We want a six-axis collaborative arm for our catalogue, one that feels the forces in its own joints. Small machine shops and test labs keep asking for something that loads a machine by day and gets moved to another bench by evening, with no fence and no control cabinet beside it. Figure on 400 a year. It has to cost us no more than about 9,000 euros to build, or those customers won't look at it.

It carries 7 kg at the tool face, anywhere out to 1 m from the shoulder, two shifts a day. The first two joints should do 90°/s and the others 180°/s. It should swing 300° round its base, turn the tool 300° each way, and come back to a point within ±0.05 mm. A 20 N push at the tool must be noticed. People will lead it by hand to teach it, so they need something to hold and press near the tool. Nothing may drop when the power fails, and no single fault may defeat a stop (ISO 10218-1). Two people carry it, so stay under 30 kg. It must stand dust and splashes to IP54, with no cables outside to snag. It runs from our 48 V, 1,000 W adapter. Grippers bolt to the ISO 9409-1-50-6-M6 face. Our bench plates are 400 by 300 mm, with four M10 threads on a 220 mm circle, 49° either side of the fore-and-aft line, and two 6 mm pins 79 mm behind the column's axis and 106 mm to each side.

We have CNC lathes and mills, a paint line and an assembly room. Within a day's drive there are moulders, foundries of every sort, forges, extruders, sheet metal and printing shops, grinders, platers and board assemblers, and we buy drives and bearings from the usual catalogues.

## Design

**What a stretched arm asks**

1. **Reach.** I take 437.5 mm from shoulder to elbow, 412.5 mm to the wrist and 275.5 mm to the tool face: 1,125.5 mm in all. The hand needs that length for a joint, a connector and a grip.

2. **Worst pose.** With the arm level, the load alone puts 7 × 9.81 × 1.1255 = 77 N m on the shoulder, 47 on the elbow and 19 on the wrist. With the links I estimate 153, 75 and 23 N m. Bent sideways, the wrist puts the same 23 N m on the forearm roll.

**Six joints from three modules**

3. **Gear.** A planetary gear with 3 arcmin of backlash lets the tool wander 0.87 mm at 1 m, against a target of 0.05. I use catalogue strain wave cup sets, sizes 25, 20 and 17. The cup stands still and the outer spline turns, so the ratios are 121, 101 and 101.

4. **Sizes.** One large module everywhere would be simplest to stock. Its bought parts weigh 1.81 kg, against 0.93 for the medium and 0.48 for the small, so it would add 4.9 kg and take a 27 kg arm past 30. Six sizes would split the purchasing. Large for axes 1 and 2, medium for 3 and small for 4 to 6 keeps batches at 800, 400 and 1,200 a year, which serves the cost aim.

| | Large | Medium | Small |
|---|---|---|---|
| Needed, level | 153 N m | 75 | 23 |
| Rated / peak | 140 / 210 | 64 / 94 | 29 / 41.5 |
| Motor torque at peak, gear at 75 % | 2.31 N m | 1.24 | 0.55 |
| Motor rating | 2.4 N m | 1.25 | 0.42 |
| Motor speed needed / wound for | 1,815 / 1,900 rpm | 3,030 / 3,200 | 3,030 / 3,800 |
| Brake × ratio | 242 N m | 111 | 50 |

The small motor reaches its peak by a short overload of 1.3 times. The brakes close without current and hold every joint.

5. **Output bearing.** One crossed roller bearing per joint takes thrust and tilt in 8 to 13 mm of length. At axis 1 the shoulder's 210 N m peak is a couple of 2.5 kN across the 84 mm roller circle. The supplier must confirm the rating.

**Feeling a 20 N push**

6. **Where to measure.** Motor current would save a part. But a gear that loses a quarter of its torque hides 38 N m at the loaded shoulder, which is 34 N at the tool. So a spoked aluminium sensor holds the cup. It stands still, and its gauge wires never twist.

7. **The cup's screws.** Eight M4 on a 30 mm circle, at 6 kN each, hold only 8 × 6 × 0.15 × 15 = 108 N m on plain faces. A diamond-coated shim, with friction of about 0.5, lifts that to 360. These screws must be class 12.9.

8. **Position.** Each joint has an absolute encoder on the motor and one on the output. A step of 19 bits is 0.013 mm at full reach.

**Links that leave room for a joint and a cable**

9. **One-sided pitch joints.** A fork would need a second bearing and cheek at three joints, and would block the end where the boards are reached. Instead two links meet at a seam 17 mm off the centre plane, and each swings back to the middle through a neck. The shoulder's barrel follows from its module: 122 + 1 mm of room + two walls of 5.5 = 134 mm.

10. **Castings.** A tube with bolted joint housings adds seams to seal. Milling from solid cannot reach the curved inside. At 400 a year a pattern and core cost far less than a die, so base and five links are sand cast in A356, aged to T6 and machined at their seats. The links' walls are 4.5 and 5.5 mm. Strength is no issue: a plain tube as narrow as the elbow's neck, 63 mm with a 4.5 mm wall, has a section modulus of 11,300 mm³ and sees 8 MPa at 94 N m. Even a threefold peak at a notch, 25 MPa, stays well under the 60 or so that sand-cast A356-T6 endures in fatigue.

11. **Two joints no driver reaches.** The shoulder and outer forearm cannot be screwed to their hubs from inside. Each gets a ring on the bench, and a V-clamp under the rubber seam band draws it onto the hub. With 5.5 kN per screw and 15° flanks, axis 1 gets π × 5.5 / tan(15° + 8.5°) = 40 kN. Friction then holds 40 × 0.15 × 45 = 270 N m, against 210.

12. **Harness.** Every joint has a hollow shaft, lined to 12, 9 or 6.5 mm. Loose cores run one turn round and one back inside, so a twist of 360° does not pull them tight.

**A controller that disappears into the foot**

13. **Boards.** Computer, safety board and power board are 120 mm square and stack under the column on a removable floor plate. The foot takes about 285 × 250 mm, so it fits the bench plate.

14. **Stops.** Two controllers on separate buses each read their own stop contacts. Either of two relays in series cuts the drives, and each joint has a monitor beside its controller.

**Something to hold**

15. **Grip.** It is bolted to the tool head, turns with the tool, and has two enabling buttons and five keys. It clears the wrist by 2 mm, too little for a finger.

**Making it**

- Module housings, hubs and sensors: turned aluminium, 6061 for housings and 7075 where threads or spokes are loaded. Concentric seats suit our lathes.
- Input and motor shafts: 42CrMo4, hardened and ground where bearings and seals run.
- Caps, skirt and grip shell: moulded PC-ABS. The caps' outlines run into the necks and are not round, which rules out spinning. Six cap moulds weigh on 400 a year.
- Panels: laser-cut 5052. Tool head: milled, since most of its faces are seats.
- Bands, keypad and buttons: compression-moulded rubber.
- Bought: gears, frameless motors, brakes, encoders, bearings, seals, computer and connectors.

**Putting it together**

1. Build and close each module on the bench, except the boards of axes 4 and 6.
2. Glue the skirt to the base, lower in module 1 and fit the rear panel. Plug the controller while it lies under the base, then screw it in.
3. Work outward: link onto hub with its seam band waiting on the arm, next module into link, harness threaded before each joint closes. The boards of axes 4 and 6 go in under the caps of the joints before them.
4. Screw on the tool head through its open front, then close it with flange and ring.
5. Slide the bands onto their seats and snap in the caps. For service the caps lever off, the keypad peels out to free the grip shell, and the floor plate drops with its boards once the arm is off its bench.

**Against the brief**

- 7 kg at 1 m: reach met: of the arm's 1,125.5 mm the controller uses the 1 m asked. In motion the peak torques leave 210 − 153 = 57 N m at the shoulder and 94 − 75 = 19 at the elbow to speed arm and load up; the ramps that this allows have to be worked out before release. Standing still, the torques suffice: with forearm and hand level the elbow holds 75 N m, and at full stretch the shoulder holds 153. Gears at rest bear that, up to their peaks of 94 and 210, and the motors need 75 / (101 × 0.75) = 0.99 and 153 / (121 × 0.75) = 1.69 N m, within their ratings. How warm the closed arm gets in a long hold is to be tested. The continuous 64 and 140 are means for gears that turn, so a job that keeps them turning in those poses, loaded both ways, is missed. The limit to 1 m lowers the shoulder's 153 to at most 7 × 9.81 × 1 + (153 − 77) = 145 N m, which is not surely under 140, and does nothing for the elbow. Would 5 kg do for such a job, which leaves 75 − 2 × 9.81 × 0.688 = 61.5 N m at the elbow and at most 145 − 2 × 9.81 × 1 = 125 at the shoulder? That is only 4 % under at the elbow, so the links must be weighed first. The load is taken at the tool face; each 100 mm beyond adds 7 N m, and the first 100 mm already take the wrist to 30 against a continuous 29.
- Speeds of 90 and 180°/s: met at 48 V, with 5 % in hand at the large joints. If the supply sags by a tenth, the large and medium joints reach them only below peak torque. Several joints that work hard at once are slowed too: at peak torque and full speed, base and shoulder alone would take 2 × 210 × 1.57 / 0.75 = 880 W, and the limit on power leaves the drives 750.
- Swing: met, 340°. Tool turn: met, 360° each way. These limits are the controller's; there are no hard stops, so the joints' monitors must enforce them too, as safety-rated limits (ISO 10218-1). Gear and harness life at two shifts a day is to be tested.
- ±0.05 mm: to be tested.
- 20 N push: to be tested. Along a fully stretched arm it would point through every joint's axis and turn none of them, so the controller keeps the tool within the 1 m asked: at worst, with the arm in a zigzag, the push then passes shoulder, elbow and wrist at 105 mm each and turns them with 20 × 0.105 = 2.1 N m. From the side it would turn none when the tool stands over the column with hand and forearm in line, so within 150 mm of the column's axis the controller keeps the hand bent by 30° or more, which gives the forearm roll 20 × 0.2755 × sin 30° = 2.8 N m. Along the hand it would turn none when the wrist stands over the column and the hand lies parallel to the elbow's axis, so while the hand points within 60° of that direction, the controller keeps the wrist 150 mm or more off the column's axis, which gives the base joint 20 × 0.15 = 3 N m when the two are parallel. Whether so little is noticed, there and in other poses, is to be tested.
- No drop: the brakes have the torque to hold every joint, and play in their discs lets the tool sink by an estimated 0.1 mm at most. How far it sinks while they close is to be tested. A gripper loses its supply too, so it must hold its part by itself.
- Leading by hand: grip, buttons and keys are there; the feel is to be tested. Work without a fence needs contact tests in each cell.
- Single-fault stops: missed at the brakes. Stop inputs, relays and joint controllers are doubled, but each joint has only one brake, and if the shoulder's fails the arm can sink after a stop. At each start and once a shift, the controller presses every closed brake with its motor, at the torque of the worst pose, and refuses to run if one slips. A brake that fails between two such tests still lets the arm sink. One brake per joint is usual in such arms, but the certifier must accept it here; if not, the room and weight for a second one have to be worked out. The rest is to be tested and certified.
- Under 30 kg: met, 27 kg.
- IP54: to be tested.
- Cables inside, 48 V, tool face, bench plate: met. The harness runs through the hollow shafts to a socket in the tool head, and the motors are wound for 48 V. The tool face has six M6 on 50 mm. The foot has four 11 mm holes on 220 mm at 49°, and two 6 mm pin holes 79 mm behind the axis and 106 mm to each side.
- 1,000 W: met by a limit. All joints at peak torque and full speed together would take about 1,350 W at the joints alone, so the controller slows a move before the drives draw more than 750 W. The 24 V and 12 V supplies take up to 96 and 24 W and the six brakes 72, which makes 942 W and leaves 58 for losses.
- 9,000 euros: not costed; quotes for bought parts, castings and moulds must be added up before release. Sand castings, catalogue gears and three module sizes serve it.
- Casting risk: the screw bosses in the base's corners are thicker than the walls that feed them, and get chills in the mould.

The model that follows has no second brakes, and no larger gears at elbow and shoulder. Its release waits for the certifier's word on the brakes, for the buyer's answer on the load at elbow and shoulder, and for the ramps and the cost to be worked out. The brake test and the limits on joint travel, reach, wrist, hand and power are the controller's work, and those on joint travel the monitors' too, all due before anyone works beside the arm.

design.py (build123d, millimetres) builds the pieces and their assembly, and ends with product, the parts list, where each made piece names the folder of its shop programs. Its other words: bodies: what moves as one, the first standing still; joins: how the copies of a body hold; joints: a tree, each at 0 in the pose drawn; couples: gears, screws, belts and cables; cables: drawn only; order: each copy with the way it comes from, and how far; show: about six seconds of the product at work; stands: false if it is held, hung or bolted down; mounted: what a wall, door or bench holds; yearly: how many are made in a year; spec: the ratings, loads, sizes and flows of such a product; drives: what moves each axis; tools: tool points with their payload; unit: two parts of one bought reducer or screw. Part 1 of 4:

FILE: design.py
"""Six-axis torque-sensing collaborative arm for 7 kg, with its controller in the foot."""

import math
from collections import defaultdict
from functools import cache
from typing import NamedTuple

from build123d import *


# ---- Skeleton. Each link is drawn upright, from the axis that carries it.
SHOULDER_HEIGHT = 404
UPPER_ARM = 437.5
FOREARM = 412.5
HAND = 275.5  # wrist axis to the face of the tool flange
POSE = (0, 45, -90, 0, -75, 0)  # axes 1 to 6, from upright
TRAVEL = (170, 120, 120, 170, 120, 360)  # to each side of upright
SPEED = (90, 90, 180, 180, 180, 180)
PAYLOAD, MASS = 7, 27  # kg
PITCH_AXES = (2, 3, 5)

# ---- Seams
SEAM = 17  # the pitch seams lie this far to the near side of the centre plane
FOREARM_SEAM = 215  # from the elbow
TOOL_SEAM = 204.5  # from the wrist axis
RING_WIDTH, RING_THICK = 8, 1.5
RUNNING_GAP = 0.5
BAND_FOOT, BAND_TOP = 196, 224  # the wide band at axis 1
BASE_TRIM, WRIST_TRIM = 5, 7  # heights of the trim rings beside the bands

# ---- Fits and fasteners
EDGE, SHAFT_EDGE = 0.3, 0.2  # lead-in on every turned edge, and on the thin wall of an input shaft
SLIDE_FIT, GLUE_FIT, PILOT_FIT, BEARING_FIT, SOFT_FIT, RUBBER_FIT = 0.04, 0.04, 0.1, 0.01, 0.09, 0.4  # on the diameter
LIGHT_BEARING_FIT = 0.006  # k5 on a shaft under 10, and on the motor shaft, which the input shaft swells
GEAR_FIT = 0.01  # the pilots between the two splines of a gear, turned to H6 and h5
HUB_FIT, PLUG_FIT, CLOSE_FIT = 0.03, 0.02, 0.1  # motor shaft and wave generator are so much under size; a hole that a dowel only clocks, so much over
RING_STRETCH, LIP_SQUEEZE = 0.01, 0.15  # a rubber ring is this share under its seat; a seal's lip lies so far inside its shaft
CAST_STOCK = 4
PITCH = {2: 0.4, 2.5: 0.45, 3: 0.5, 4: 0.7, 5: 0.8, 6: 1, 8: 0.5, 12: 0.75, 16: 1}
CLEAR = {2: 2.4, 2.5: 2.9, 3: 3.4, 4: 4.5, 5: 5.5, 10: 11}
HEAD = {2: 3.8, 2.5: 4.5, 3: 5.5, 4: 7, 5: 8.5}  # ISO 4762
KEY = {2: 1.5, 2.5: 2, 3: 2.5, 4: 3, 5: 4}
SINK = 2.24  # ISO 10642 head over thread diameter
STOCK_LENGTHS = (3, 4, 5, 6, 8, 10, 12, 14, 16, 18, 20, *range(25, 95, 5))


class Knuckle(NamedTuple):
    """Where a link's tube swings aside through a neck into the barrel of a pitch joint. Lengths run from the joint's axis."""

    barrel: float
    tube: float
    side: int  # 1: the far side, which holds the motor; -1: the near side, which is driven
    inner: tuple  # where the neck's inner side leaves the seam, and where it has reached the tube
    outer: tuple  # how far its outer side stands off the centre plane, and where it has reached the tube
    waist: tuple  # its least width, where it starts to swell, and where it has reached the tube
    blend: float  # reach of the fillet between neck and barrel
    rim: float  # the cap's seat, off the centre plane
    dome: float  # height of the cap
    wall: float

    @property
    def face(self):
        """The barrel's end at the seam, off the centre plane."""
        return RING_WIDTH / 2 + RUNNING_GAP - SEAM if self.side > 0 else SEAM - RING_WIDTH / 2


SHOULDER = Knuckle(134, 135, 1, (76, 131), (120, 168), (84, 75, 162), 50, 86, 28, 5.5)
ARM_ROOT = Knuckle(134, 106, -1, (68, 152), (126, 207), (84, 94, 202), 22, 102, 24, 5.5)
ARM_TIP = Knuckle(106, 106, 1, (65, 116), (85, 109), (68, 76, 127), 36, 72, 20, 5.5)
ELBOW = Knuckle(106, 90, -1, (55, 127), (108, 167), (63, 53, 123), 27, 94, 20, 4.5)
FOREARM_TIP = Knuckle(88, 90, 1, (48, 98), (114, 134), (63, 79, 129), 30, 78, 23, 4.5)
WRIST = Knuckle(88, 88, -1, (46, 102), (92, 146), (64, 59, 128), 30, 68, 17, 4.5)
NECK_CLEAR = 6  # from the middle of a seam to the neck beside it
NECK_FULLNESS = 2.3  # 2 is an ellipse
ARM_MIDDLE = 260  # where the upper arm's two knuckles meet

# ---- Caps, snapped into the barrels
CAP_WALL, CAP_CROWN = 2.4, 6  # the crown lies this far toward the neck
CAP_TAIL = 1.5  # flattest slope of the rim, as run over rise, which a mould still fills
CAP_LEDGE, CAP_LEDGE_THICK, CAP_LIP, CAP_GROOVE = 8, 5, 3, 1
CAP_SKIRT, CAP_SKIRT_WALL, CAP_PLAY, CAP_BARB, CAP_BEAD = 5.5, 1.4, 0.1, 0.35, 24
CAP_CORD, CAP_GLAND = 1, (0.8, 2.1, 0.7)  # the O-ring in the lip; where its groove starts and ends, and its depth

# ---- Joint modules; all. z = 0 is the front of the crossed roller bearing, the output points to +z.
SPIGOT, SPLINE_PILOT = 2.5, 2  # length of the pilots
SHIM, HUB_GAP, CLAMP_GAP = 0.2, 0.3, 0.2  # hub and clamp ring stop this short of their seats, so that they grip even the narrowest races
WAVE_ROOM, WAVE_HIGH = 1, 1.2  # the wave washer behind the front bearing of the motor
BOLTS, STACK_SCREWS, RING_SCREWS, SPLINE_SCREWS = 8, 4, 8, 16
CASE_ANGLE = 22.5  # of the first screw that holds the brake housing
PHASE_WAY, BRAKE_WAY, SIGNAL_WAY = 75, -75, 134  # angles at which leads run to the boards
SIGNAL_PITCH = 5  # the two leads of the signal way lie this far to each side
POST_ANGLES, POST, POST_SCREW, POST_STUD = (42, 180, -42), 5, 2.5, 4
BRACKET_THICK, LEAD_NOTCH, GAUGE_HOLE, GAUGE_WIRE, POTTING = 2, 7, 2.5, 1.5, 5
LEAD_BUSH = dict(d=7.5, bore=6.9, flange=9, thick=0.5)
READER_ARC, READER_SCREWS, READER_BOARD, READER_HIGH, READER_SCREW = 90, 30, 1, 2.1, 2
ENCODER_RING, ENCODER_GAP = 1.5, 0.3
BRAKE_PLATE, BRAKE_DISC, BRAKE_PLAY, BRAKE_FIT = 1, 2, 0.15, 0.03  # the motor shaft's flats are ground so much under size: the disc floats on them, and the braked arm hardly sinks
SPOKES, FOIL = 4, 0.2
CUP_CLEAR, CUP_PILOT, SHANK_PLAY = 1, 2, 0.4  # the spokes lie so far under the sensor's hub; the cup plate's sleeve enters it so far, and clears the input shaft
SNAP_RING_WIDE, SNAP_RING_GAP = 1.75, 2.5
GLUE_LENGTH = 5  # of the hollow shaft in the output flange
SHIELD, SHIELD_GAP = 1.2, 0.6  # a collar of the motor shaft keeps the field of the rotor's magnets off the encoder
BEARING_BOSS = 2  # the tail bearing stands so far out of the back wall
STACK_DOWEL, STACK_DOWEL_AT, CASE_DOWEL = (3, 14), 15, (2, 8)  # one clocks sensor, motor housing and link; the other motor housing, bracket and brake housing


class Socket(NamedTuple):
    """A socket that lies flat on a board."""

    x: float  # the middle of its mouth
    y: float
    facing: float
    high: float  # its leads, over the board
    deep: float  # they end so far inside it
    plug: float  # its plug stands so far out
    pins: tuple  # to the left of its middle: plus and minus, or U, V and W, or the cores of the bus


XT30, PICO_LOCK, JST_GH = (2.6, 6, 9), (1.2, 2, 3), (2.2, 0.5, 3, (0,))
UPRIGHT_GH = 7.3  # with its plug
BUS_CORES, BUS_PINS = (1.5, 0.8, 1.5, 1.5), (3.1, 1.25, -0.6, -3.1)  # a twisted pair for 24 V, the release line, and a pair for each bus channel
BUS_GH = (*JST_GH[:3], BUS_PINS)


class Discs(NamedTuple):
    """The two round boards of a joint."""

    size: str
    d: float
    bore: float
    thick: float
    posts: float  # radius
    notch: float  # radius at which the notches for motor and brake leads end
    signal_notch: float
    link: tuple  # the stacking header
    brake: tuple  # an upright socket
    rim_power: Socket  # the harness is handed on between the sockets at the rim and those that face the bore
    rim_bus: Socket
    bore_power: Socket
    bore_bus: Socket
    phases: Socket


SMALL_DISCS = Discs("S", 58, 13, 1.2, 22.5, 19, 23, (-11.5, -4), (-7, -21.5), Socket(23, 6.5, 0, *PICO_LOCK, (-1, 1)), Socket(22.5, -5.4, 0, *BUS_GH),
                    Socket(5, 9, 240, *PICO_LOCK, (-1, 1)), Socket(0, -11.5, 90, *BUS_GH), Socket(-10, 23, 90, *PICO_LOCK, (3, 1, -3)))
LARGE_DISCS = Discs("L", 80, 22, 1.6, 32, 28, 33, (-17, -4), (17, -28), Socket(38, 8.5, 0, *XT30, (-2.5, 2.5)), Socket(36.5, -8.5, 0, *BUS_GH),
                    Socket(-9.3, -20, 65, *XT30, (2.5, -2.5)), Socket(10, -14, 125, *BUS_GH), Socket(-14, 29, 180, *XT30, (-3.5, 0, 3.5)))
WRIST_FEED = Socket(9, 13, 235, *PICO_LOCK, (-1, 1))  # a fused outlet of the large drive board, for the small ones
LANE_ANGLE, BUSH_LIP = 60, 0.6  # the bushes that clamp the harness hold its six leads so far apart
BUSH_SQUEEZE = dict(L=2, S=1.4)  # a web bush is so much over its hole, which squeezes its wall by a tenth
LINK_HEADER, HEADER_FEET = (3.4, 13), (5.5, 0.4)  # its feet lie on the sensor board, so that no tail comes near the encoder ring behind that
V_ANGLE, V_PLAY = 15, 0.5  # the flanks of a V-clamp, and its room over neck and rim


class Coupling(NamedTuple):
    """A V-clamp under a seam ring: its two halves wedge a flange of the hub and one of the link ring together."""

    flange: float
    rim: float  # a flange's thickness at its edge
    neck: float
    floor: float  # of the link ring
    outside: float  # the seam ring's seat
    gap: float  # between the halves
    screw_at: float  # radius
    screw_seat: float  # from the middle of the gap
    screw: int  # lengths
    dowel: int


class Joint:
    """One size of joint module: its named sizes, and the levels that follow from them."""

    def __init__(self, **sizes):
        vars(self).update(sizes)
        self.race = -self.roller[2]
        self.clamp_top = self.clamp_rim - SPIGOT
        self.hub_top = self.clamp_top + self.bolt + RUNNING_GAP + self.hub_grip
        self.spline_top = self.race - self.disc
        self.spline_foot = self.spline_top - self.spline[1]
        self.gear_room = self.spline_top + SPLINE_PILOT + 0.5
        self.boss_foot = self.spline_top - self.cup
        self.boss_top = self.boss_foot + self.boss[2]
        self.plate_top = self.boss_top + self.cup_plate
        self.sensor_hub = self.boss_foot - SHIM
        self.sensor_top = self.sensor_hub + SPIGOT
        self.rim_top = self.sensor_top - self.spigots[0]
        self.rim_foot = self.rim_top - self.sensor_rim
        self.gauge_room = self.rim_foot - self.spigots[1] - 0.5
        self.shelf = self.rim_foot - self.motor_flange
        self.journal_top = self.gauge_room - self.shaft_seal[2] - 0.3 - self.snap_ring[1]
        self.journal_foot = self.journal_top - self.ball[2]
        self.stack_top = self.journal_foot - 2
        self.stack_foot = self.stack_top - self.motor[1]
        self.motor_end = self.stack_foot - max(self.winding + 0.5, SHIELD_GAP + SHIELD + ENCODER_RING + ENCODER_GAP + READER_HIGH)
        self.brake_room = self.motor_end - BRACKET_THICK
        self.brake_top = self.brake_room - 0.5
        self.brake_foot = self.brake_top - self.brake[1]
        self.back = self.brake_foot - self.back_wall
        self.tail = self.back - READER_HIGH - ENCODER_GAP - ENCODER_RING
        self.sensor_board = self.back - POST
        self.drive_board = self.sensor_board - self.discs.thick - POST
        self.end = self.drive_board - self.discs.thick
        self.shank_foot = self.stack_top - 4
        self.seal_seat = self.gear_room + self.ball[2] + WAVE_ROOM
        self.flange_top = self.seal_seat + self.nose_seal[2] + GLUE_LENGTH
        self.split = self.hub_top - self.hub_grip / 2
        self.press_bore = self.shank[1] - HUB_FIT
        self.case_circle = (self.motor[0] + self.body) / 4  # radii
        self.lead_circle = self.motor[0] / 2 - 2.8
        self.brake_circle = self.brake[0] / 2 - 3
        self.gauge_lead = (math.sqrt(self.case_circle**2 - SIGNAL_PITCH**2), SIGNAL_PITCH)
        self.gauge_angle = SIGNAL_WAY + math.degrees(math.asin(SIGNAL_PITCH / self.case_circle))


# The gears have the standard faces of the strain wave cup sets 25, 20 and 17: spline, boss, cup screws and length.
# bearings, seals: bore, outside, width; spline: outside, width, bolt circle, pitch circle, pilot; boss: bore, outside, thickness, bolt circle
# cup: from the flexspline's boss to the far face of the circular spline; cup_screws: thread, number, hole; spigots: the sensor's pilots, which pass the O-rings
# shank: bore, outside and collar of the input shaft, which passes the boss; snap_ring: groove, thickness; tube_bore: of the hollow shaft and of its liner
# motor: outside, stack, stator bore, rotor bore; brake: outside, length; torque: rated and peak at the joint; hub_circles: hub screws, link screws, dowel
LARGE = Joint(size="L", od=122, bolt=5, bolt_circle=111, register=98, cord=1.5, body=97, case_screw=3, case_sink=0, shelf_thick=13, web=8,
              roller=(70, 100, 13), roller_pitch=84, clamp_rim=6.5, clamp_boss=100, hub_seal=(80, 92, 5), hub_grip=12, hub_bore=32, hub_circles=(49, 70, 44),
              coupling=Coupling(100, 2, 90, 8, SHOULDER.tube - 2 * RING_THICK, 3, 57.5, 12, 25, 20),
              gear=25, teeth=240, disc=7, spline=(85, 10, 75, 63.5, 67), spline_screw=4, cup=31.8, cup_screws=(4, 8, 4.5), cup_plate=2.5, boss=(20, 40, 5.3, 30),
              sensor_rim=9.5, spigots=(3.5, 2.5), spoke=10, spoke_root=27.5, motor_flange=9, shank=(15.6, 18.5, 28), snap_ring=(24.2, 1.2),
              ball=(25, 37, 7), wave_thick=0.5, shaft_seal=(25, 38, 4), nose_seal=(20, 26, 4), tail_ball=(15, 21, 4), tube_bore=(13, 12), reader_circle=20.8,
              motor=(85, 23, 63, 51), winding=5.5, wire=2, brake=(75, 13), brake_flats=22, brake_screw=3, back_wall=4, discs=LARGE_DISCS,
              motor_torque=2.4, motor_speed=1900, motor_amps=12.5, brake_torque=2, gear_torque=(140, 217), torque=(140, 210), power_wire=2.6, lane=3.6,
              grams=dict(roller=(200, 150), spline=215, cup=84, wave=126, stator=461, rotor=191, brake=330, ball=(15, 7), tail_ball=(3, 1.5)))
MEDIUM = Joint(size="M", od=97, bolt=4, bolt_circle=89, register=80, cord=1, body=81, case_screw=2.5, case_sink=0, shelf_thick=10, web=7,
               roller=(60, 76, 8), roller_pitch=67, clamp_rim=5.5, clamp_boss=80, hub_seal=(66, 74, 4), hub_grip=6, hub_bore=25, hub_circles=(41, 57, 38), coupling=None,
               gear=20, teeth=200, disc=6, spline=(70, 7.5, 62, 50.8, 54), spline_screw=3, cup=28.8, cup_screws=(3, 8, 3.5), cup_plate=2, boss=(16, 32, 4.3, 24),
               sensor_rim=6, spigots=(3, 2), spoke=10, spoke_root=22.5, motor_flange=8, shank=(12.5, 14.5, 22), snap_ring=(19.2, 1.2),
               ball=(20, 27, 4), wave_thick=0.3, shaft_seal=(20, 28, 4), nose_seal=(15, 21, 3), tail_ball=(12, 18, 4), tube_bore=(10, 9), reader_circle=17.8,
               motor=(70, 18, 51, 40), winding=5, wire=1.8, brake=(61, 11), brake_flats=17, brake_screw=2.5, back_wall=3.5, discs=LARGE_DISCS,
               motor_torque=1.25, motor_speed=3200, motor_amps=11, brake_torque=1.1, gear_torque=(64, 107), torque=(64, 94), power_wire=2.6, lane=3.6,
               grams=dict(roller=(50, 40), spline=118, cup=56, wave=75, stator=271, rotor=113, brake=190, ball=(4, 2), tail_ball=(2, 1.2)))
SMALL = Joint(size="S", od=79, bolt=3, bolt_circle=73, register=63, cord=1, body=61, case_screw=2.5, case_sink=2.5, shelf_thick=10, web=6,
              roller=(50, 66, 8), roller_pitch=57, clamp_rim=4.5, clamp_boss=66.5, hub_seal=(56, 64, 4), hub_grip=8, hub_bore=20, hub_circles=(34, 48, 31),
              coupling=Coupling(66, 1.3, 59, 5.5, FOREARM_TIP.tube - 2 * RING_THICK, 2, 38.5, 8, 16, 12),
              gear=17, teeth=200, disc=5, spline=(60, 6.5, 54, 43.2, 48), spline_screw=3, cup=27.9, cup_screws=(3, 6, 3.5), cup_plate=1.5, boss=(11, 27.2, 3.6, 19),
              sensor_rim=5, spigots=(3, 2), spoke=8, spoke_root=19.5, motor_flange=8, shank=(8.4, 9.8, 17), snap_ring=(14.4, 1),
              ball=(15, 21, 4), wave_thick=0.2, shaft_seal=(15, 23, 3), nose_seal=(12, 18, 3), tail_ball=(8, 14, 4), tube_bore=(7, 6.5), reader_circle=16.3,
              motor=(50, 14, 35, 26), winding=4, wire=1.4, brake=(42, 9), brake_flats=12, brake_screw=2, back_wall=3, discs=SMALL_DISCS,
              motor_torque=0.42, motor_speed=3800, motor_amps=4.4, brake_torque=0.5, gear_torque=(39, 54), torque=(29, 41.5), power_wire=1.7, lane=2.3,
              grams=dict(roller=(44, 36), spline=74, cup=30, wave=45, stator=113, rotor=49, brake=75, ball=(3, 1.5), tail_ball=(1.3, 0.7)))
BEARING_NUMBERS = {(25, 37, 7): 6805, (20, 27, 4): 6704, (15, 21, 4): 6702, (12, 18, 4): 6701, (8, 14, 4): "MR148"}
JOINTS = (LARGE, LARGE, MEDIUM, SMALL, SMALL, SMALL)
HUB_FACES = (BAND_TOP, 78, 71, FOREARM_SEAM + SMALL.hub_grip / 2, 43, TOOL_SEAM + SMALL.hub_grip / 2)  # along the link, or off the centre plane
PITCH_GRIP = 3  # depth of a pitch link's pilot
# No straight driver reaches the web of the shoulder or the outer forearm once they are on their hubs. A link ring is bolted to each on the bench,
# and a V-clamp draws it onto the hub with about 40 kN at axis 1 and 15 kN at axis 4, which keeps the faces shut up to 660 and 165 N m
CLAMPED_AXES = (1, 4)
# The boards of the two modules that lie deep in a tube stand on the web of the joint before them, under its cap
REMOTE_AXES, BOARD_SPOT = (4, 6), 71
TIGHT_AXIS, REAR_ROOM = 4, 0.6  # the rear of this module comes near the neck's raw wall, which is milled clear of it; its screws' heads are sunk
CABLE_TIE = dict(radius=32.5, angle=50, high=7.5, bore=5, strap=0.9, wide=2.5, foot=(11, 5, 1.5), screw=2.5)

# ---- Base
CONE = ((109, 0), (89.4, 52), (73.8, 107), (63.9, 190.5))  # radius and height: a straight foot, then one arc, which the skirt follows
BASE_WALL, BASE_NECK, NECK_FOOT, NECK_STOCK = 6, 130, 140, 2  # the neck is machined down to a shoulder for the skirt
FOOT_D, FOOT_THICK, FOOT_EDGE, FRONT_GAP, FRONT_RECESS = 250, 10, 2.5, 64, 3
EAR = (88, 116, 4)  # its rear corner and that corner's radius
EAR_ROOT = 46
BOLT_CIRCLE, BOLT_ANGLE, BOLT_RECESSES, RECESS_HIGH = 220, 49, (18.5, 18.5, 25, 25), 44  # four M10 screws, the rear ones first
PIN_AT, PIN_D = (79, 106), 6  # H7
HOUSING_WIDTH, HOUSING_HEIGHT, HOUSING_END, HOUSING_SLOPE, HOUSING_CORNER, HOUSING_EDGE = 148, 66, 175, 25, 12, 3
HOUSING_FLAT, HOUSING_FLARE, ROOF_BLEND = 116, (28, 103), 12  # where its side starts to flare, where the flare ends in the cone, and the blend of its roof into that
HOUSING_BACK_WALL, DRAFT = 9, 1.5
SKIRT_WALL, SKIRT_PLAY = 2.1, 1.4  # it stands clear of the raw casting
SKIRT_COLLAR, SKIRT_FIT, SKIRT_RIBS, SKIRT_RIB = 8, 0.2, 8, 1.2  # its collar is glued to the neck, and its ribs stand on the shoulder
SKIRT_EDGE = ((-100, 52), (-62, 52.5), (-5, 63.5), (40, 82), (82, 116))  # x and height of its lower edge
PORT_X, PORT_Z, PORT, PORT_RECESS = 128, (24, 44), (22, 18), 1  # the two Ethernet ports
PORT_PLUG, PORT_SEAT, PORT_WALL = 3, 5.5, 8  # behind each dust plug a sealed jack is bonded onto a step in a thicker wall
JACK, JACK_MOUTH = (17, 14, 18), (11.9, 8.4, 15)  # its body behind that step, and its RJ45 mouth
COVER_AT, COVER, COVER_EARS, COVER_WINDOW, COVER_SCREWS = (126, 34), (30, 46, 2), (42, 9), (22, 36), 33
PANEL_UP, PANEL, PANEL_WINDOW, PANEL_SCREWS, PANEL_BOSS = 27, (126, 46, 3), (104, 32), (116, 34), 9
PLATE_SUNK = 0.2  # panel and cover lie so far under their faces, screwed down on a land
PANEL_GASKET, COVER_GASKET, FOAM, FOAM_ROOM = (110, 42), (27, 43), 1.5, 1  # soft closed-cell EPDM sponge (ASTM D1056 2A1), in a recess inside that land
INLET = dict(at=0, hole=20, flange=26, screws=19.8, nose=23, long=16)  # M23
SOCKETS = {"Power button": ((25, -3), 16), "Handheld socket": ((-24, 0), 12), "Service socket": ((-42, 8), 8),
           "Release button": ((-42, -7), 12), "Cable gland": ((43, 7), 12)}  # place on the panel, thread

# ---- Inside the foot
FLOOR_RECESS, FLOOR_THICK, FLOOR_LEDGE, FLOOR_LEDGE_TOP = 3.5, 3, 4.5, 11
GASKET, GASKET_SQUEEZE = 1, 0.2
FLOOR_SEAT = FLOOR_RECESS + GASKET - GASKET_SQUEEZE
FLOOR_OPENING = (94, 162, 66.5)  # radius, rear end, half width
FLOOR_SCREW_INSET, FLOOR_SCREW_ANGLES, FLOOR_SCREW_SIDE, FLOOR_BOSS = 3, range(63, 300, 39), 92, 13  # twelve screws, under 70 apart, just inside the opening
CARD, CARD_THICK, CARD_HOLES = 120, 1.6, 52  # Nano-ITX
PILLARS = (8, 10, 10)
CARD_LINK = (0, 52, 26, 5)  # the stacking header between safety board and power board: place and size
COMPUTER_SOCKETS = dict(power=(-30, 54, 10, 10, 5), bus=(28, 54, 10, 10, 5), network=(54, 22, 10, 16, 6))  # place and size
INTERFACE_X, INTERFACE, INTERFACE_NOTCH, INTERFACE_FOOT, INTERFACE_FEET = 118, (100, 44), (26, 22), 12, 34
TERMINAL_AT = 54  # the board ends with the terminal, which leaves its plug and wires room under the cover
ANGLE_BRACKET = dict(width=12, foot=16, high=17, thick=3, hole=9, screw=13)
RESISTOR_AT, RESISTOR, RESISTOR_SCREWS = 141, (16, 50, 13), 60

# ---- Tool head and grip. Their z runs from the wrist axis; the grip stands toward -y.
TOOL_FLANGE = dict(d=63, high=6, recess=31.5, recess_deep=6, circle=50, screw=6, screws=6, pin=6, deep=8)  # ISO 9409-1-50-6-M6
HEAD_FRONT, HEAD_ROUND = HAND - 12, 5
HEAD_ROOM, HEAD_SCREW, HEAD_SCREW_CIRCLE, HEAD_SCREWS = 68, 3, 74, 8
FLANGE_RIM, FLANGE_GAP = (82, 8), 0.1  # half of the rim lies in the head; the round-edged ring covers the other half and the screws
FLANGE_CORD, FLANGE_GLAND, PRY_NOTCH = 1, (1.7, 3, 0.75), (6, 2, 1)  # an O-ring in its bore holds that ring, and a blade in a notch levers it off
GRIP_GAP, SKIM_FOOT = 2, HAND - 131.5  # the grip's underside follows the wrist at this gap, which no finger enters; the casting is milled round from there on
GRIP_SEAT, GRIP_FRONT, NOSE_AT, NOSE_WIDTH, NOSE_BLEND, NOSE_SLOPE, NOSE_ROUND = WRIST.tube / 2 + GRIP_GAP, HAND - 33, 45, 38, 22, 27, 2.5
GRIP_ROWS = ((33, 38, 18, 2), (50, 39, 17.5, 2.3), (70, 42, 18.5, 2.6), (90, 48, 23, 2.9), (108, 52, 28, 3), (132, 54, 34, 3))  # behind the flange, width, height, fullness
GRIP_WALL, GRIP_END, GRIP_SLOPE = 2, HAND - 128, 53
GRIP_PLATE = dict(thick=2.5, width=32, radius=2.5, tab=30, tab_width=30, tab_depth=5.5, window=9, window_at=19)
GRIP_SCREWS, GRIP_LEAD = (10, (HAND - 39, HAND - 59)), (HAND - 48, 7)
# The shell opens on the robot: a tongue holds its front in the nose, and two screws under the keypad, which peels out, hold its lugs on the plate's wings
GRIP_TONGUE = dict(d=20, reach=2, foot=12.5, thick=2, play=0.1)
GRIP_LUG, GRIP_WING = dict(x=18.5, y=GRIP_END + 10.5, d=4.6, thick=2), dict(slot=1.2, wide=6, end=GRIP_END + 8, root=GRIP_END + 19, front=GRIP_END + 25)
BUTTON = dict(at=(HAND - 101, 56), length=17, big=10, small=5, foot=20, face=25.6, taper=7, stem=4, reach=15.9, wall=1.2, skin=0.8)
KEYPAD = dict(width=44, sill=5.5, high=31, corner=17, frame=1.5, flange=0.8, key=6)
KEYS = ((-11, 12), (0, 12), (11, 12), (-6, 23), (6, 23))
KEY_BOARD, KEY_BOARD_SCREWS = (32, 22, 1, 18), (12.5, 18)  # width, height, thickness, middle
ENABLE_BOARD, ENABLE_SCREWS, ENABLE_SPACER = (27, 20, 1, HAND - 98), (8, HAND - 92), 3
TOOL_BOARD, TOOL_POSTS, TOOL_POST_ANGLES, TOOL_POST = (56, 18, 1.6), 22, (90, 225, 315), 10
GRIP_SEAL = dict(thick=2, front=HAND - 60, squeeze=0.3)
GRIP_WIRE = 2
TOOL_SOCKET = (HAND - 36, 8)  # M8, eight pins


# ======== Features that many pieces share
UP, DOWN = (Align.CENTER, Align.CENTER, Align.MIN), (Align.CENTER, Align.CENTER, Align.MAX)
FLIP = Rot(180, 0, 0)


class Holes(NamedTuple):
    """A set of like holes. Each place lies on the face, with its z pointing out of it."""

    name: str
    places: list
    d: float
    depth: float
    kind: str = "drilled"  # or "tapped", "reamed"
    through: bool = True
    head: tuple = ()  # counterbore: diameter, depth
    sink: float = 0  # countersink diameter
    point: float = 140  # the drill's angle


def at_angles(radius, angles, z=0, down=False):
    return [Rot(0, 0, a) * Pos(radius, 0, z) * (FLIP if down else Pos()) for a in angles]


def circle_of(d, count, z=0, start=0, down=False):
    return at_angles(d / 2, [start + 360 * n / count for n in range(count)], z, down)


def corners(x, y, z=0):
    return [Pos(a * x, b * y, z) for a in (-1, 1) for b in (-1, 1)]


def polar(radius, angle, aside=0):
    return tuple((Rot(0, 0, angle) * Pos(radius, aside)).position)[:2]


def moved(frame, holes):
    return [h._replace(places=[frame * p for p in h.places]) for h in holes]


def ring_solid(profile):
    """A profile of (radius, z) turned about z."""
    return Solid.revolve(Face(Wire.make_polygon([(r, 0, z) for r, z in profile])), 360, Axis.Z)


def rod(d, low, high):
    return Solid.make_cylinder(d / 2, high - low, Plane.XY.offset(low))


def drill(holes):
    """Cuts sets of holes out of the part in hand. Blind ones end in the drill's point, under a thread two pitches deeper."""
    cutters = []
    for h in holes:
        r = h.d / 2
        mouth = [(h.head[0] / 2, 0), (h.head[0] / 2, -h.head[1]), (r, -h.head[1])] if h.head else [(h.sink / 2 + 0.1, 0.1), (r, r - h.sink / 2)] if h.sink else [(r, 0)]
        core, run_out = (r - PITCH[h.d] / 2, 2 * PITCH[h.d]) if h.kind == "tapped" else (r - 0.1, 0.7) if h.kind == "reamed" else (r, 0)
        floor = [(core, -h.depth), (core, -h.depth - run_out)] if run_out else []
        end = [(0, -h.depth)] if h.through else [*floor, (0, -h.depth - run_out - core / math.tan(math.radians(h.point / 2)))]
        cutters += [p * ring_solid([(0, mouth[0][1]), *mouth, (r, -h.depth), *end]) for p in h.places]
    add(cutters, mode=Mode.SUBTRACT)


def broken(profile, edge=EDGE):
    """The profile with a chamfer on each square outside corner."""
    points = [Vector(*p) for p in profile]
    turn = math.copysign(1, sum(a.cross(b).Z for a, b in zip(points, points[1:] + points[:1])))
    out = []
    for a, p, b in zip(points[-1:] + points, points, points[1:] + points[:1]):
        into, away = p - a, b - p
        cut = p.X > 0 and turn * into.normalized().cross(away.normalized()).Z > 0.99 and min(into.length, away.length) > 2 * edge + 0.05
        out += [p - into.normalized() * edge, p + away.normalized() * edge] if cut else [p]
    return [(round(p.X, 4), round(p.Y, 4)) for p in out]


def turn(profile, mode=Mode.ADD):
    """Revolves a profile of (radius, z) into the part in hand."""
    revolve(Face(Wire.make_polygon([(r, 0, z) for r, z in profile])), Axis.Z, mode=mode)


def band(inside, outside, low, high):
    return [(inside / 2, low), (outside / 2, low), (outside / 2, high), (inside / 2, high)]


def stock_length(least=0, most=None):
    return max(n for n in STOCK_LENGTHS if n <= most + 1e-6) if most else min(n for n in STOCK_LENGTHS if n >= least - 1e-6)


# ======== The flowing skin of the links. x runs across a knuckle, u off the centre plane toward its cap, z toward its tube.
def ease(t):
    t = min(max(t, 0), 1)
    return t * t * (3 - 2 * t)


def off_skin(k, x, u, z):
    """About how far a point lies outside the knuckle: a round barrel and an S-shaped neck, filleted into each other."""
    r, seam = k.tube / 2, -k.side * SEAM
    swell = ease((z - k.waist[1]) / (k.waist[2] - k.waist[1]))
    inner = seam + NECK_CLEAR - (r + seam + NECK_CLEAR) * ease((z - k.inner[0]) / (k.inner[1] - k.inner[0]))
    outer = k.outer[0] + (r - k.outer[0]) * ease((z - CAP_CROWN) / (k.outer[1] - CAP_CROWN))
    half, full = k.waist[0] / 2 + (r - k.waist[0] / 2) * swell, NECK_FULLNESS + (2 - NECK_FULLNESS) * swell
    neck = ((abs(x / half) ** full + abs((2 * u - inner - outer) / (outer - inner)) ** full) ** (1 / full) - 1) * half + max(-z, 0)
    barrel = math.hypot(x, z, max(u - k.rim, 0) ** 2 / 30) - k.barrel / 2
    reach = 0.01 + 8 * ease((u - seam - 1) / NECK_CLEAR) + (k.blend - 8) * ease((u - seam - 1) / (k.rim - seam))
    return min(barrel, neck) - reach * max(1 - abs(barrel - neck) / reach, 0) ** 3 / 6


def on_skin(k, start, way):
    """Where a line from a point inside meets the skin."""
    (x, u, z), (a, b, c), low, high = start, way, 0, 3
    while off_skin(k, x + high * a, u + high * b, z + high * c) < 0:
        low, high = high, high + 3
    while high - low > 1e-6:
        mid = (low + high) / 2
        low, high = (mid, high) if off_skin(k, x + mid * a, u + mid * b, z + mid * c) < 0 else (low, mid)
    return start + way * low


@cache
def knuckle_rows(k, length, fan=26, step=8, points=16):
    """Half sections, which fan out round the barrel from the seam and then follow each other up the neck and the tube."""
    r, rows, travel = k.barrel / 2, [], [0]
    for i in range(fan + round((length - r - 40) / step)):
        travel.append(travel[-1] + 0.08 + ease((i - fan / 2) / (0.7 * fan)))
    for i, gone in enumerate(travel):
        t = min(i / fan, 1)
        angle = math.pi / 2 * (t + t**2 - t**3)
        line, pivot = Vector(0, math.sin(angle), -math.cos(angle)), Vector(0, k.face - CAST_STOCK, r + 2 + (length - r - 2) * gone / travel[-1])
        seed = min((pivot + line * s for s in range(4, 90, 4)), key=lambda p: off_skin(k, *p))
        near, far = on_skin(k, seed, -line), on_skin(k, seed, line)
        mid = (near + far) / 2
        wide = on_skin(k, mid, Vector(1, 0, 0)) - mid
        rows.append([on_skin(k, mid, (wide * math.sin(math.pi * n / points) + (near - mid) * math.cos(math.pi * n / points)).normalized()) for n in range(points + 1)])
    return rows


def under_skin(k, p, wall):
    slope = Vector([off_skin(k, *(p + d)) - off_skin(k, *(p - d)) for d in (Vector(0.3, 0, 0), Vector(0, 0.3, 0), Vector(0, 0, 0.3))])
    return p - slope.normalized() * wall


def link_rows(k, length, axis=0, hollow=False):
    """A knuckle's half sections in its link, with the joint's axis at that height; hollow gives those of the room inside."""
    rows = [[under_skin(k, p, k.wall) if hollow else p for p in row] for row in knuckle_rows(k, length)]
    return [[Vector(p.X, k.side * p.Y, axis - k.side * p.Z) for p in row] for row in rows]


def whole_section(half):
    """A half section and its mirror image, as one smooth outline in four quarters."""
    ring = [*half, *(Vector(-p.X, p.Y, p.Z) for p in half[-2:0:-1])]
    point, quarter = lambda i: ring[i % len(ring)], len(ring) // 4
    way = lambda i: ((point(i + 1) - point(i - 1)) * 8 - point(i + 2) + point(i - 2)) / 12
    return Wire([Edge.make_spline([point(i + n) for n in range(quarter + 1)], [way(i), way(i + quarter)], parameters=list(range(quarter + 1)), scale=False)
                 for i in range(0, len(ring), quarter)])


def lofted(rows):
    return Solid.make_loft([whole_section(row) for row in rows])


@cache
def dome(k, wall=0, points=24, levels=12):
    """A cap's body over its seat at z = 0, +y toward the neck. It leaves the rim at the link's own slope, so that the crease on the barrel fades into the neck."""
    ribs, high = [], k.dome - wall
    for n in range(points + 1):
        angle = math.pi * n / points - 0.3 * math.sin(math.pi * n / points)
        way = Vector(math.sin(angle), 0, math.cos(angle))
        rim, under = ((on_skin(k, start, way) - start).length for start in (Vector(0, k.rim, CAP_CROWN), Vector(0, k.rim - 1, CAP_CROWN)))
        lean = min(math.hypot(under - rim, 0.3), CAP_TAIL)
        rim -= wall * math.hypot(1, lean)
        ribs.append((way, rim, rim - 0.35 * high * lean, (rim + k.barrel / 2 - wall) / 4))
    first, rows = -0.04 * bool(wall), []
    for i in range(levels + 1):
        t = first + (0.97 - first) * i / levels
        a, b, c = (1 - t) ** 3, 3 * (1 - t) ** 2 * t, 3 * (1 - t) * t**2
        rows.append([Vector(0, CAP_CROWN, high * (0.35 * b + c + t**3)) + Vector(way.X, way.Z) * (a * p + b * q + c * s) for way, p, q, s in ribs])
    return lofted(rows)


# ======== Where the joint modules lie in their links
def module_frame(axis, driven=False):
    """The module of axis 1 to 6 in the link that holds it, or its output side in the link that it drives. x points to the roomy side."""
    along = HUB_FACES[axis - 1] - JOINTS[axis - 1].hub_top
    if axis in PITCH_AXES:
        height = 0 if driven else {2: SHOULDER_HEIGHT, 3: UPPER_ARM, 5: FOREARM}[axis]
        return Location(Plane((0, -along, height), (0, 0, 1 if driven else -1), (0, -1, 0)))
    return Pos(0, 0, along) * Rot(0, 0, 90 if driven and axis < 6 else -90)


def board_frame(axis):
    """Where the boards of an axis lie in the link that holds its module, in the levels of that module."""
    if axis not in REMOTE_AXES:
        return module_frame(axis)
    return module_frame(axis - 1, driven=True) * Pos(0, 0, spot_face(axis - 1)[1]) * FLIP * Rot(0, 0, -90) * Pos(0, 0, -JOINTS[axis - 1].back)


def holder_face(axis):
    """The end of the link that holds a module, as a level of that module."""
    j = JOINTS[axis - 1]
    if axis in PITCH_AXES:
        return j.hub_top - HUB_FACES[axis - 1] - SHOULDER.face
    return j.hub_top - j.hub_grip - RUNNING_GAP


def driven_face(axis):
    """The end of the link that a module drives."""
    j = JOINTS[axis - 1]
    return j.hub_top - HUB_FACES[axis - 1] + WRIST.face if axis in PITCH_AXES else j.hub_top if axis in CLAMPED_AXES else j.hub_top - j.hub_grip


def hub_pilot(axis):
    """The bore of a driven link for its hub or its link ring, and the level of its web."""
    j = JOINTS[axis - 1]
    return (j.coupling.neck, j.hub_top + j.coupling.floor) if axis in CLAMPED_AXES else (j.hub_seal[0], j.hub_top)


def cap_frame(k, axis=0):
    return Location(Plane((0, k.side * k.rim, axis), (1, 0, 0), (0, k.side, 0)))


# ======== Links
def module_seat(axis, d):
    """What is machined out of the link that holds a module: end face, bore, shelf and pilot bore."""
    j, top = JOINTS[axis - 1], holder_face(axis)
    bore, pilot, foot = (j.od + 1) / 2, (j.body + 1) / 2, j.shelf - j.shelf_thick - 1
    return [(0, top + 6), (d / 2 + 2, top + 6), (d / 2 + 2, top), (bore + EDGE, top), (bore, top - EDGE), (bore, j.shelf),
            (pilot + EDGE, j.shelf), (pilot, j.shelf - EDGE), (pilot, foot), (0, foot)]


def shelf_holes(axis):
    j = JOINTS[axis - 1]
    return [Holes("Module screws", bolt_places(j, j.shelf), j.bolt, j.shelf_thick + 1, "tapped"), Holes("Stack dowel", stack_dowel(j, j.shelf), STACK_DOWEL[0] + CLOSE_FIT, j.shelf_thick + 1)]


def hub_seat(axis, d):
    """What is machined out of a driven link: the seat of the seam ring, the room for the module, the pilot for its hub and the cable way."""
    j, end, (bore, web) = JOINTS[axis - 1], driven_face(axis), hub_pilot(axis)
    pilot, way, seat, step = bore / 2, j.hub_bore / 2, d / 2 - RING_THICK, j.hub_top - PITCH_GRIP
    rim = [(d / 2 + 7, end)] if axis in CLAMPED_AXES else [(d / 2 + 7, end + RING_WIDTH), (seat, end + RING_WIDTH), (seat, end + EDGE), (seat - EDGE, end)]
    room = [((j.od + 1) / 2 + EDGE, end), ((j.od + 1) / 2, end + EDGE), ((j.od + 1) / 2, step)] if axis in PITCH_AXES else []
    step = step if room else end
    return [(0, end - 6), (d / 2 + 7, end - 6), *rim, *room, (pilot + EDGE, step), (pilot, step + EDGE), (pilot, web), (way, web), (way, web + j.web + 3), (0, web + j.web + 3)]


def link_screw_places(j, z, down=False):
    return circle_of(j.hub_circles[1], RING_SCREWS, z, 180 / RING_SCREWS, down)


def hub_dowel(j, z, down=False):
    return at_angles(j.hub_circles[2] / 2, [0], z, down)


def hub_holes(axis):
    """In the web of a driven link: the dowel's hole, and those of the screws that go through it into the hub, or from the link ring into it."""
    j, web = JOINTS[axis - 1], hub_pilot(axis)[1]
    size = (j.bolt, j.web + 1, "tapped") if axis in CLAMPED_AXES else (CLEAR[j.bolt], j.web + 3)
    return [Holes("Dowel", hub_dowel(j, web, down=True), j.bolt, j.web + 1, "reamed"), Holes("Link screws", link_screw_places(j, web, down=True), *size)]


def post_places(j, z):
    return at_angles(j.discs.posts, POST_ANGLES, z, down=True)


def tie_place(j):
    """The foot of the cable tie, among the boards' posts. The harness runs along its y."""
    return at_angles(CABLE_TIE["radius"], [CABLE_TIE["angle"]], j.back, down=True)[0]


def web_holes(axis):
    """In the web of a pitch link that carries the boards of the next axis."""
    j, tie = JOINTS[axis], CABLE_TIE
    return moved(board_frame(axis + 1), [Holes("Board posts", post_places(j, j.back), POST_SCREW, JOINTS[axis - 1].web, "tapped"),
                                         Holes("Cable tie", [tie_place(j) * Pos(0, (tie["foot"][0] - tie["foot"][1]) / 2)], tie["screw"], 3.5, "tapped", False)]) if axis + 1 in REMOTE_AXES else []


def cap_seat(k):
    """What is machined off a barrel for its cap: the flat seat, the bore with the O-ring's groove, and the groove behind the lip that the beads catch."""
    r, deep, (start, end, gland) = k.barrel / 2 - CAP_LEDGE, CAP_LEDGE_THICK + 2, CAP_GLAND
    return [(0, 60), (200, 60), (200, 0), (r + EDGE, 0), (r, -EDGE), (r, -start), (r + gland, -start), (r + gland, -end), (r, -end),
            (r, -CAP_LIP), (r + CAP_GROOVE, -CAP_LIP), (r + CAP_GROOVE, -deep), (0, -deep)]


class Link(NamedTuple):
    """A cast link between two axes."""

    root: int  # the axis that carries it; it holds the module of the next
    root_d: float
    tip_d: float
    knuckles: tuple  # each with the length of its loft and the height of its axis


LINKS = {
    "Shoulder": Link(1, SHOULDER.tube, SHOULDER.barrel, ((SHOULDER, SHOULDER_HEIGHT - BAND_TOP + CAST_STOCK, SHOULDER_HEIGHT),)),
    "Upper arm": Link(2, ARM_ROOT.barrel, ARM_TIP.barrel, ((ARM_ROOT, ARM_MIDDLE, 0), (ARM_TIP, UPPER_ARM - ARM_MIDDLE, UPPER_ARM))),
    "Inner forearm": Link(3, ELBOW.barrel, ELBOW.tube, ((ELBOW, FOREARM_SEAM - RING_WIDTH / 2 - RUNNING_GAP + CAST_STOCK, 0),)),
    "Outer forearm": Link(4, FOREARM_TIP.tube, FOREARM_TIP.barrel, ((FOREARM_TIP, FOREARM - FOREARM_SEAM - RING_WIDTH / 2 + CAST_STOCK, FOREARM),)),
    "Wrist": Link(5, WRIST.barrel, WRIST.tube, ((WRIST, TOOL_SEAM - RING_WIDTH / 2 - RUNNING_GAP + CAST_STOCK, 0),)),
}


@cache
def link_skin(link, hollow=False):
    first, *second = (link_rows(*knuckle, hollow) for knuckle in link.knuckles)
    return lofted(first + (second[0][-2::-1] if second else []))


@cache
def link_room(link):
    """The cored room of a link: its inner skin, less the web at its root, the shelf at its tip and the ledges under its caps."""
    root, tip = JOINTS[link.root - 1], JOINTS[link.root]
    with BuildPart() as room:
        add(link_skin(link, hollow=True))
        add(module_frame(link.root, driven=True) * rod(link.root_d - 2, driven_face(link.root) - 8, hub_pilot(link.root)[1] + root.web + (link.root in PITCH_AXES)), mode=Mode.SUBTRACT)
        add(module_frame(link.root + 1) * rod(link.tip_d - 2, tip.shelf - tip.shelf_thick, holder_face(link.root + 1) + 8), mode=Mode.SUBTRACT)
        add([cap_frame(k, axis) * rod(400, -CAP_LEDGE_THICK, 60) for k, _, axis in link.knuckles], mode=Mode.SUBTRACT)
    return max(room.solids(), key=lambda s: s.volume)


def spot_face(axis):
    """The back of a pitch link's web, where the screw heads bear."""
    j = JOINTS[axis - 1]
    return BOARD_SPOT if axis + 1 in REMOTE_AXES else j.hub_circles[1] + HEAD[j.bolt] + 3, j.hub_top + j.web - 1


def build_link(link):
    root, tip = module_frame(link.root, driven=True), module_frame(link.root + 1)
    with BuildPart() as casting:
        add(link_skin(link))
        add([cap_frame(k, axis) * ring_solid(cap_seat(k)) for k, _, axis in link.knuckles], mode=Mode.SUBTRACT)
        add([root * ring_solid(hub_seat(link.root, link.root_d)), tip * ring_solid(module_seat(link.root + 1, link.tip_d))], mode=Mode.SUBTRACT)
        add(link_room(link), mode=Mode.SUBTRACT)
        if link.root in PITCH_AXES:
            d, level = spot_face(link.root)
            add(root * rod(d, level, level + 3), mode=Mode.SUBTRACT)
        if link.root + 1 == TIGHT_AXIS:
            j = JOINTS[link.root]
            add(tip * rod(j.body + REAR_ROOM, j.back - REAR_ROOM, j.motor_end), mode=Mode.SUBTRACT)
        if link.root == 5:  # seat of the trim ring
            add(tip * ring_solid(band(link.tip_d - 2 * RING_THICK, link.tip_d + 10, holder_face(6) - WRIST_TRIM, holder_face(6) + 1)), mode=Mode.SUBTRACT)
        drill(moved(root, hub_holes(link.root)) + moved(tip, shelf_holes(link.root + 1)) + web_holes(link.root))
    return casting.part


def make_shoulder():
    return build_link(LINKS["Shoulder"])


def make_upper_arm():
    return build_link(LINKS["Upper arm"])


def make_inner_forearm():
    return build_link(LINKS["Inner forearm"])


def make_outer_forearm():
    return build_link(LINKS["Outer forearm"])


def make_wrist():
    return build_link(LINKS["Wrist"])


@cache
def cap_skirt(k):
    """The thin ring under a cap. A bead on each side catches behind the lip of the barrel: its lead-in has 20 degrees, and its back 45, so that a blade levers the cap off."""
    r, lean = k.barrel / 2 - CAP_LEDGE - CAP_PLAY, math.tan(math.radians(DRAFT))
    bead, inner, top = r + CAP_PLAY + CAP_BARB, r - CAP_SKIRT_WALL, k.dome
    with BuildPart() as skirt:
        turn([(r - 1, -CAP_LIP + 0.05), (r, -CAP_LIP + 0.05), (bead, -CAP_LIP - 0.4), (bead - 0.01, -CAP_LIP - 0.7), (r - 0.2, -CAP_SKIRT), (r - 1, -CAP_SKIRT)])
        Box(k.barrel, CAP_BEAD, 2 * CAP_SKIRT, mode=Mode.INTERSECT)
        turn([(bead + top * lean, top), (bead, 0), (r + CAP_PLAY / 2, 0), (r, -CAP_LIP + 0.05), (r - 0.2, -CAP_SKIRT), (inner, -CAP_SKIRT), (inner - (top + CAP_SKIRT) * lean, top)])
    return skirt.part

def build_cap(k):
    with BuildPart() as cap:
        add(dome(k))
        add(dome(k, CAP_WALL) - cap_skirt(k), mode=Mode.SUBTRACT)
        add(cap_skirt(k) & rod(k.barrel, -CAP_SKIRT, 1))
    return cap.part


def make_shoulder_cap():
    return build_cap(SHOULDER)


def make_arm_root_cap():
    return build_cap(ARM_ROOT)


def make_arm_tip_cap():
    return build_cap(ARM_TIP)


def make_elbow_cap():
    return build_cap(ELBOW)


def make_forearm_cap():
    return build_cap(FOREARM_TIP)


def make_wrist_cap():
    return build_cap(WRIST)


RINGS = {  # seat, outside, height
    "Base band": (SHOULDER.tube - 2 * RING_THICK, SHOULDER.tube, BAND_TOP - BAND_FOOT),
    "Base trim ring": (BASE_NECK, SHOULDER.tube, BASE_TRIM),
    "Shoulder ring": (SHOULDER.barrel - 2 * RING_THICK, SHOULDER.barrel, RING_WIDTH),
    "Elbow ring": (ELBOW.barrel - 2 * RING_THICK, ELBOW.barrel, RING_WIDTH),
    "Forearm ring": (ELBOW.tube - 2 * RING_THICK, ELBOW.tube, RING_WIDTH),
    "Wrist ring": (WRIST.barrel - 2 * RING_THICK, WRIST.barrel, RING_WIDTH),
    "Wrist trim ring": (WRIST.tube - 2 * RING_THICK, WRIST.tube, WRIST_TRIM),
}


@cache
def make_ring(name):
    """A rubber ring, which is stretched onto its seat and lies captive between a shoulder and the next link."""
    seat, outside, high = RINGS[name]
    with BuildPart() as ring:
        turn(band(round(seat * (1 - RING_STRETCH), 1), outside, 0, high))
        fillet(ring.edges().filter_by(GeomType.CIRCLE).group_by(SortBy.RADIUS)[-1], 0.5)
    return ring.part


# ======== Base
BASE_TOP = BAND_TOP - LARGE.hub_grip - RUNNING_GAP
LEAN = math.tan(math.radians(DRAFT))
SLOPE = math.tan(math.radians(HOUSING_SLOPE))
BACK_FACE = Location(Plane((HOUSING_END, 0, FOOT_THICK), (0, 1, 0), (1, 0, SLOPE))) * Pos(0, PANEL_UP)  # y runs up the slope
PANEL_FACE = BACK_FACE * Pos(0, 0, -PLATE_SUNK)
COVER_FACE = Location(Plane((COVER_AT[0], HOUSING_WIDTH / 2, COVER_AT[1]), (-1, 0, 0), (0, 1, 0)))
PORT_FACES = [Location(Plane((PORT_X, -HOUSING_WIDTH / 2, z), (1, 0, 0), (0, -1, 0))) for z in PORT_Z]
BOLT_PLACES = at_angles(BOLT_CIRCLE / 2, (BOLT_ANGLE, -BOLT_ANGLE, 180 - BOLT_ANGLE, 180 + BOLT_ANGLE), FOOT_THICK)


def cone(more=0, low=0):
    """The flared column, or one that is more in radius."""
    (r0, _), (r1, z1), *_, (r3, z3) = CONE
    with BuildPart() as column:
        with BuildSketch(Plane.XZ):
            with BuildLine():
                ThreePointArc(*((r + more, z) for r, z in CONE[1:]))
                Polyline((r3 + more, z3), (0, z3), (0, low), (r0 + more + (r1 - r0) * low / z1, low), (r1 + more, z1))
            make_face()
        revolve(axis=Axis.Z)
    return column.part


def housing_plan(z):
    """The rear housing seen from above: its sides flare into the cone, most at the floor."""
    half = HOUSING_WIDTH / 2 + (COVER_AT[1] - z) * LEAN
    x, y = HOUSING_FLARE[0], half + 0.5 + (HOUSING_FLARE[1] - half) * (1 - z / (HOUSING_HEIGHT + 1)) ** 3
    with BuildSketch(Plane.XY.offset(z)) as plan:
        with BuildLine():
            for s in (-1, 1):
                TangentArc((HOUSING_FLAT, s * half), (x, s * y), tangent=(-1, 0))
            Line((x, -y), (x, y))
            Polyline((HOUSING_FLAT, half), (HOUSING_END + 5, half), (HOUSING_END + 5, -half), (HOUSING_FLAT, -half))
        make_face()
    return plan.sketch


def base_outside(low=0):
    """The base as cast, from that height up."""
    with BuildPart() as housing:
        loft([housing_plan(low + (HOUSING_HEIGHT + 1 - low) * n / 3) for n in range(4)])
        with BuildSketch(Plane.XZ) as side:
            Polygon((0, low), (HOUSING_END + (FOOT_THICK - low) * LEAN, low), (HOUSING_END, FOOT_THICK),
                    (HOUSING_END - (HOUSING_HEIGHT - FOOT_THICK) * SLOPE, HOUSING_HEIGHT), (0, HOUSING_HEIGHT), align=None)
            fillet(side.vertices().group_by(Axis.Y)[-1].sort_by(Axis.X)[-1], HOUSING_CORNER)
        extrude(amount=FOOT_D, both=True, mode=Mode.INTERSECT)
        fillet([e for e in housing.edges() if abs(e.center().Y) > 1 and e.center().Z > low + 1 and e.center().X > HOUSING_FLARE[0] + 1 and abs(e.center().X - HOUSING_FLAT) > 0.5], HOUSING_EDGE)
    with BuildPart() as base:
        with BuildSketch(Plane.XY.offset(low)) as foot:
            Circle(FOOT_D / 2)
            with Locations(((EAR[0] + EAR_ROOT) / 2, 0)):
                RectangleRounded(EAR[0] - EAR_ROOT, 2 * EAR[1], EAR[2])
            with Locations((EAR[0] - 1, 0)):
                Rectangle(FOOT_D, FOOT_D, align=(Align.MIN, Align.CENTER), mode=Mode.SUBTRACT)
            with Locations((EAR[0] - 8, 0)):
                RectangleRounded(16, 2 * EAR[1], EAR[2])
        extrude(amount=FOOT_THICK - low, taper=DRAFT)
        fillet(base.faces().sort_by(Axis.Z)[-1].edges(), FOOT_EDGE)
        add(cone(low=low), rotation=(0, 0, 180))
        neck, top, root = BASE_NECK / 2 + NECK_STOCK, BASE_TOP - low, CONE[2][1]
        turn([(0, root), (neck + (top - root) * math.tan(math.radians(1.1)), root), (neck, top), (0, top)])
        add(housing.part)
        fillet(base.edges().filter_by(GeomType.CIRCLE).filter_by_position(Axis.Z, HOUSING_HEIGHT, HOUSING_HEIGHT).filter_by(lambda e: abs(e.arc_center.X) < 1), ROOF_BLEND)
        add(front_recess(low), mode=Mode.SUBTRACT)
    return base.part


def front_recess(low):
    """The gap in the foot at the front, which runs up the cone as a shallow recess and fades out under the skirt."""
    (r0, _), (r1, z1) = CONE[:2]
    r0, r1, top = r0 - FRONT_RECESS + (r1 - r0) * (low - 1) / z1, r1 - FRONT_RECESS, z1 + 14
    with BuildPart() as recess:
        with BuildSketch(Plane.XY.offset(low - 1)):
            half = FOOT_D * math.tan(math.radians(FRONT_GAP / 2))
            Polygon((-2, 0), (-FOOT_D, half - 2), (-FOOT_D, 2 - half), align=None)
        extrude(amount=top - low + 1, taper=-DRAFT)
        turn([(r0, low - 1), (FOOT_D, low - 1), (FOOT_D, top), (r1 - 14 * LEAN, top), (r1, z1)], Mode.INTERSECT)
    return recess.part


def floor_outline(more=0):
    radius, end, half = FLOOR_OPENING
    with BuildSketch() as outline:
        Circle(radius + more)
        with Locations(((end + more) / 2, 0)):
            RectangleRounded(end + more, 2 * (half + more), 6 + more)
        fillet(outline.vertices().filter_by_position(Axis.X, radius / 2, radius + more), 10 - more)
    return outline.sketch


def floor_screws():
    radius, end, half = (size - FLOOR_SCREW_INSET for size in FLOOR_OPENING)
    return [*(polar(radius, a) for a in FLOOR_SCREW_ANGLES), *((FLOOR_SCREW_SIDE, s * half) for s in (-1, 1)), *((end, s * (half - FLOOR_SCREW_INSET)) for s in (-1, 0, 1))]


def base_room(low=0):
    """The cored room: column and housing above a ledge, with bosses for the screws of floor and panel, and pads behind the bolt recesses and the ports."""
    shelf, roof = (module_frame(1) * Pos(0, 0, LARGE.shelf - LARGE.shelf_thick)).position.Z, HOUSING_HEIGHT - BASE_WALL
    back = HOUSING_END - HOUSING_BACK_WALL / math.cos(math.radians(HOUSING_SLOPE))
    with BuildPart() as room:
        add(cone(-BASE_WALL, FLOOR_LEDGE_TOP) & rod(FOOT_D, 0, shelf))
        with BuildSketch(Plane.XZ):
            Polygon((0, FLOOR_LEDGE_TOP), (back, FLOOR_LEDGE_TOP), (back - (roof - FLOOR_LEDGE_TOP) * SLOPE, roof), (0, roof), align=None)
        extrude(amount=HOUSING_WIDTH / 2 - BASE_WALL, both=True)
        extrude(Pos(0, 0, low - 1) * floor_outline(), FLOOR_LEDGE_TOP - low + 1)
        add([p * rod(d + 1.5 * BASE_WALL, low - FOOT_THICK - 1, RECESS_HIGH + BASE_WALL) for p, d in zip(BOLT_PLACES, BOLT_RECESSES)], mode=Mode.SUBTRACT)
        add([Pos(x, y) * rod(FLOOR_BOSS, low - 1, FLOOR_LEDGE_TOP + 5) for x, y in floor_screws()], mode=Mode.SUBTRACT)
        with Locations((PORT_X - PORT[0] / 2 - 4, -HOUSING_WIDTH / 2, FLOOR_LEDGE_TOP)):
            Box(HOUSING_END - PORT_X + PORT[0], PORT_WALL, HOUSING_HEIGHT, align=Align.MIN, mode=Mode.SUBTRACT)
        add([p * rod(PANEL_BOSS, -PANEL_BOSS, 0) for p in base_holes()["back"][0].places], mode=Mode.SUBTRACT)
    return room.part


def base_holes():
    pocket, cover = PANEL[2] + PLATE_SUNK, COVER[2] + PLATE_SUNK
    return dict(
        top=moved(module_frame(1), shelf_holes(1)),
        under=[Holes("Floor screws", [Pos(x, y, FLOOR_SEAT) * FLIP for x, y in floor_screws()], 4, 8, "tapped", False),
               Holes("Mounting screws M10", [p * Pos(0, 0, -FOOT_THICK) * FLIP for p in BOLT_PLACES], CLEAR[10], FOOT_THICK + 1),
               Holes("Locating pins", [Pos(PIN_AT[0], s * PIN_AT[1]) * FLIP for s in (-1, 1)], PIN_D, FOOT_THICK + 1, "reamed")],
        back=[Holes("Panel screws", [BACK_FACE * p for p in corners(PANEL_SCREWS[0] / 2, PANEL_SCREWS[1] / 2, -pocket)], 3, 6, "tapped", False)],
        cover=[Holes("Cover screws", [COVER_FACE * Pos(s * COVER_SCREWS / 2, 0, -cover) for s in (-1, 1)], 3, BASE_WALL - cover + 1, "tapped")])
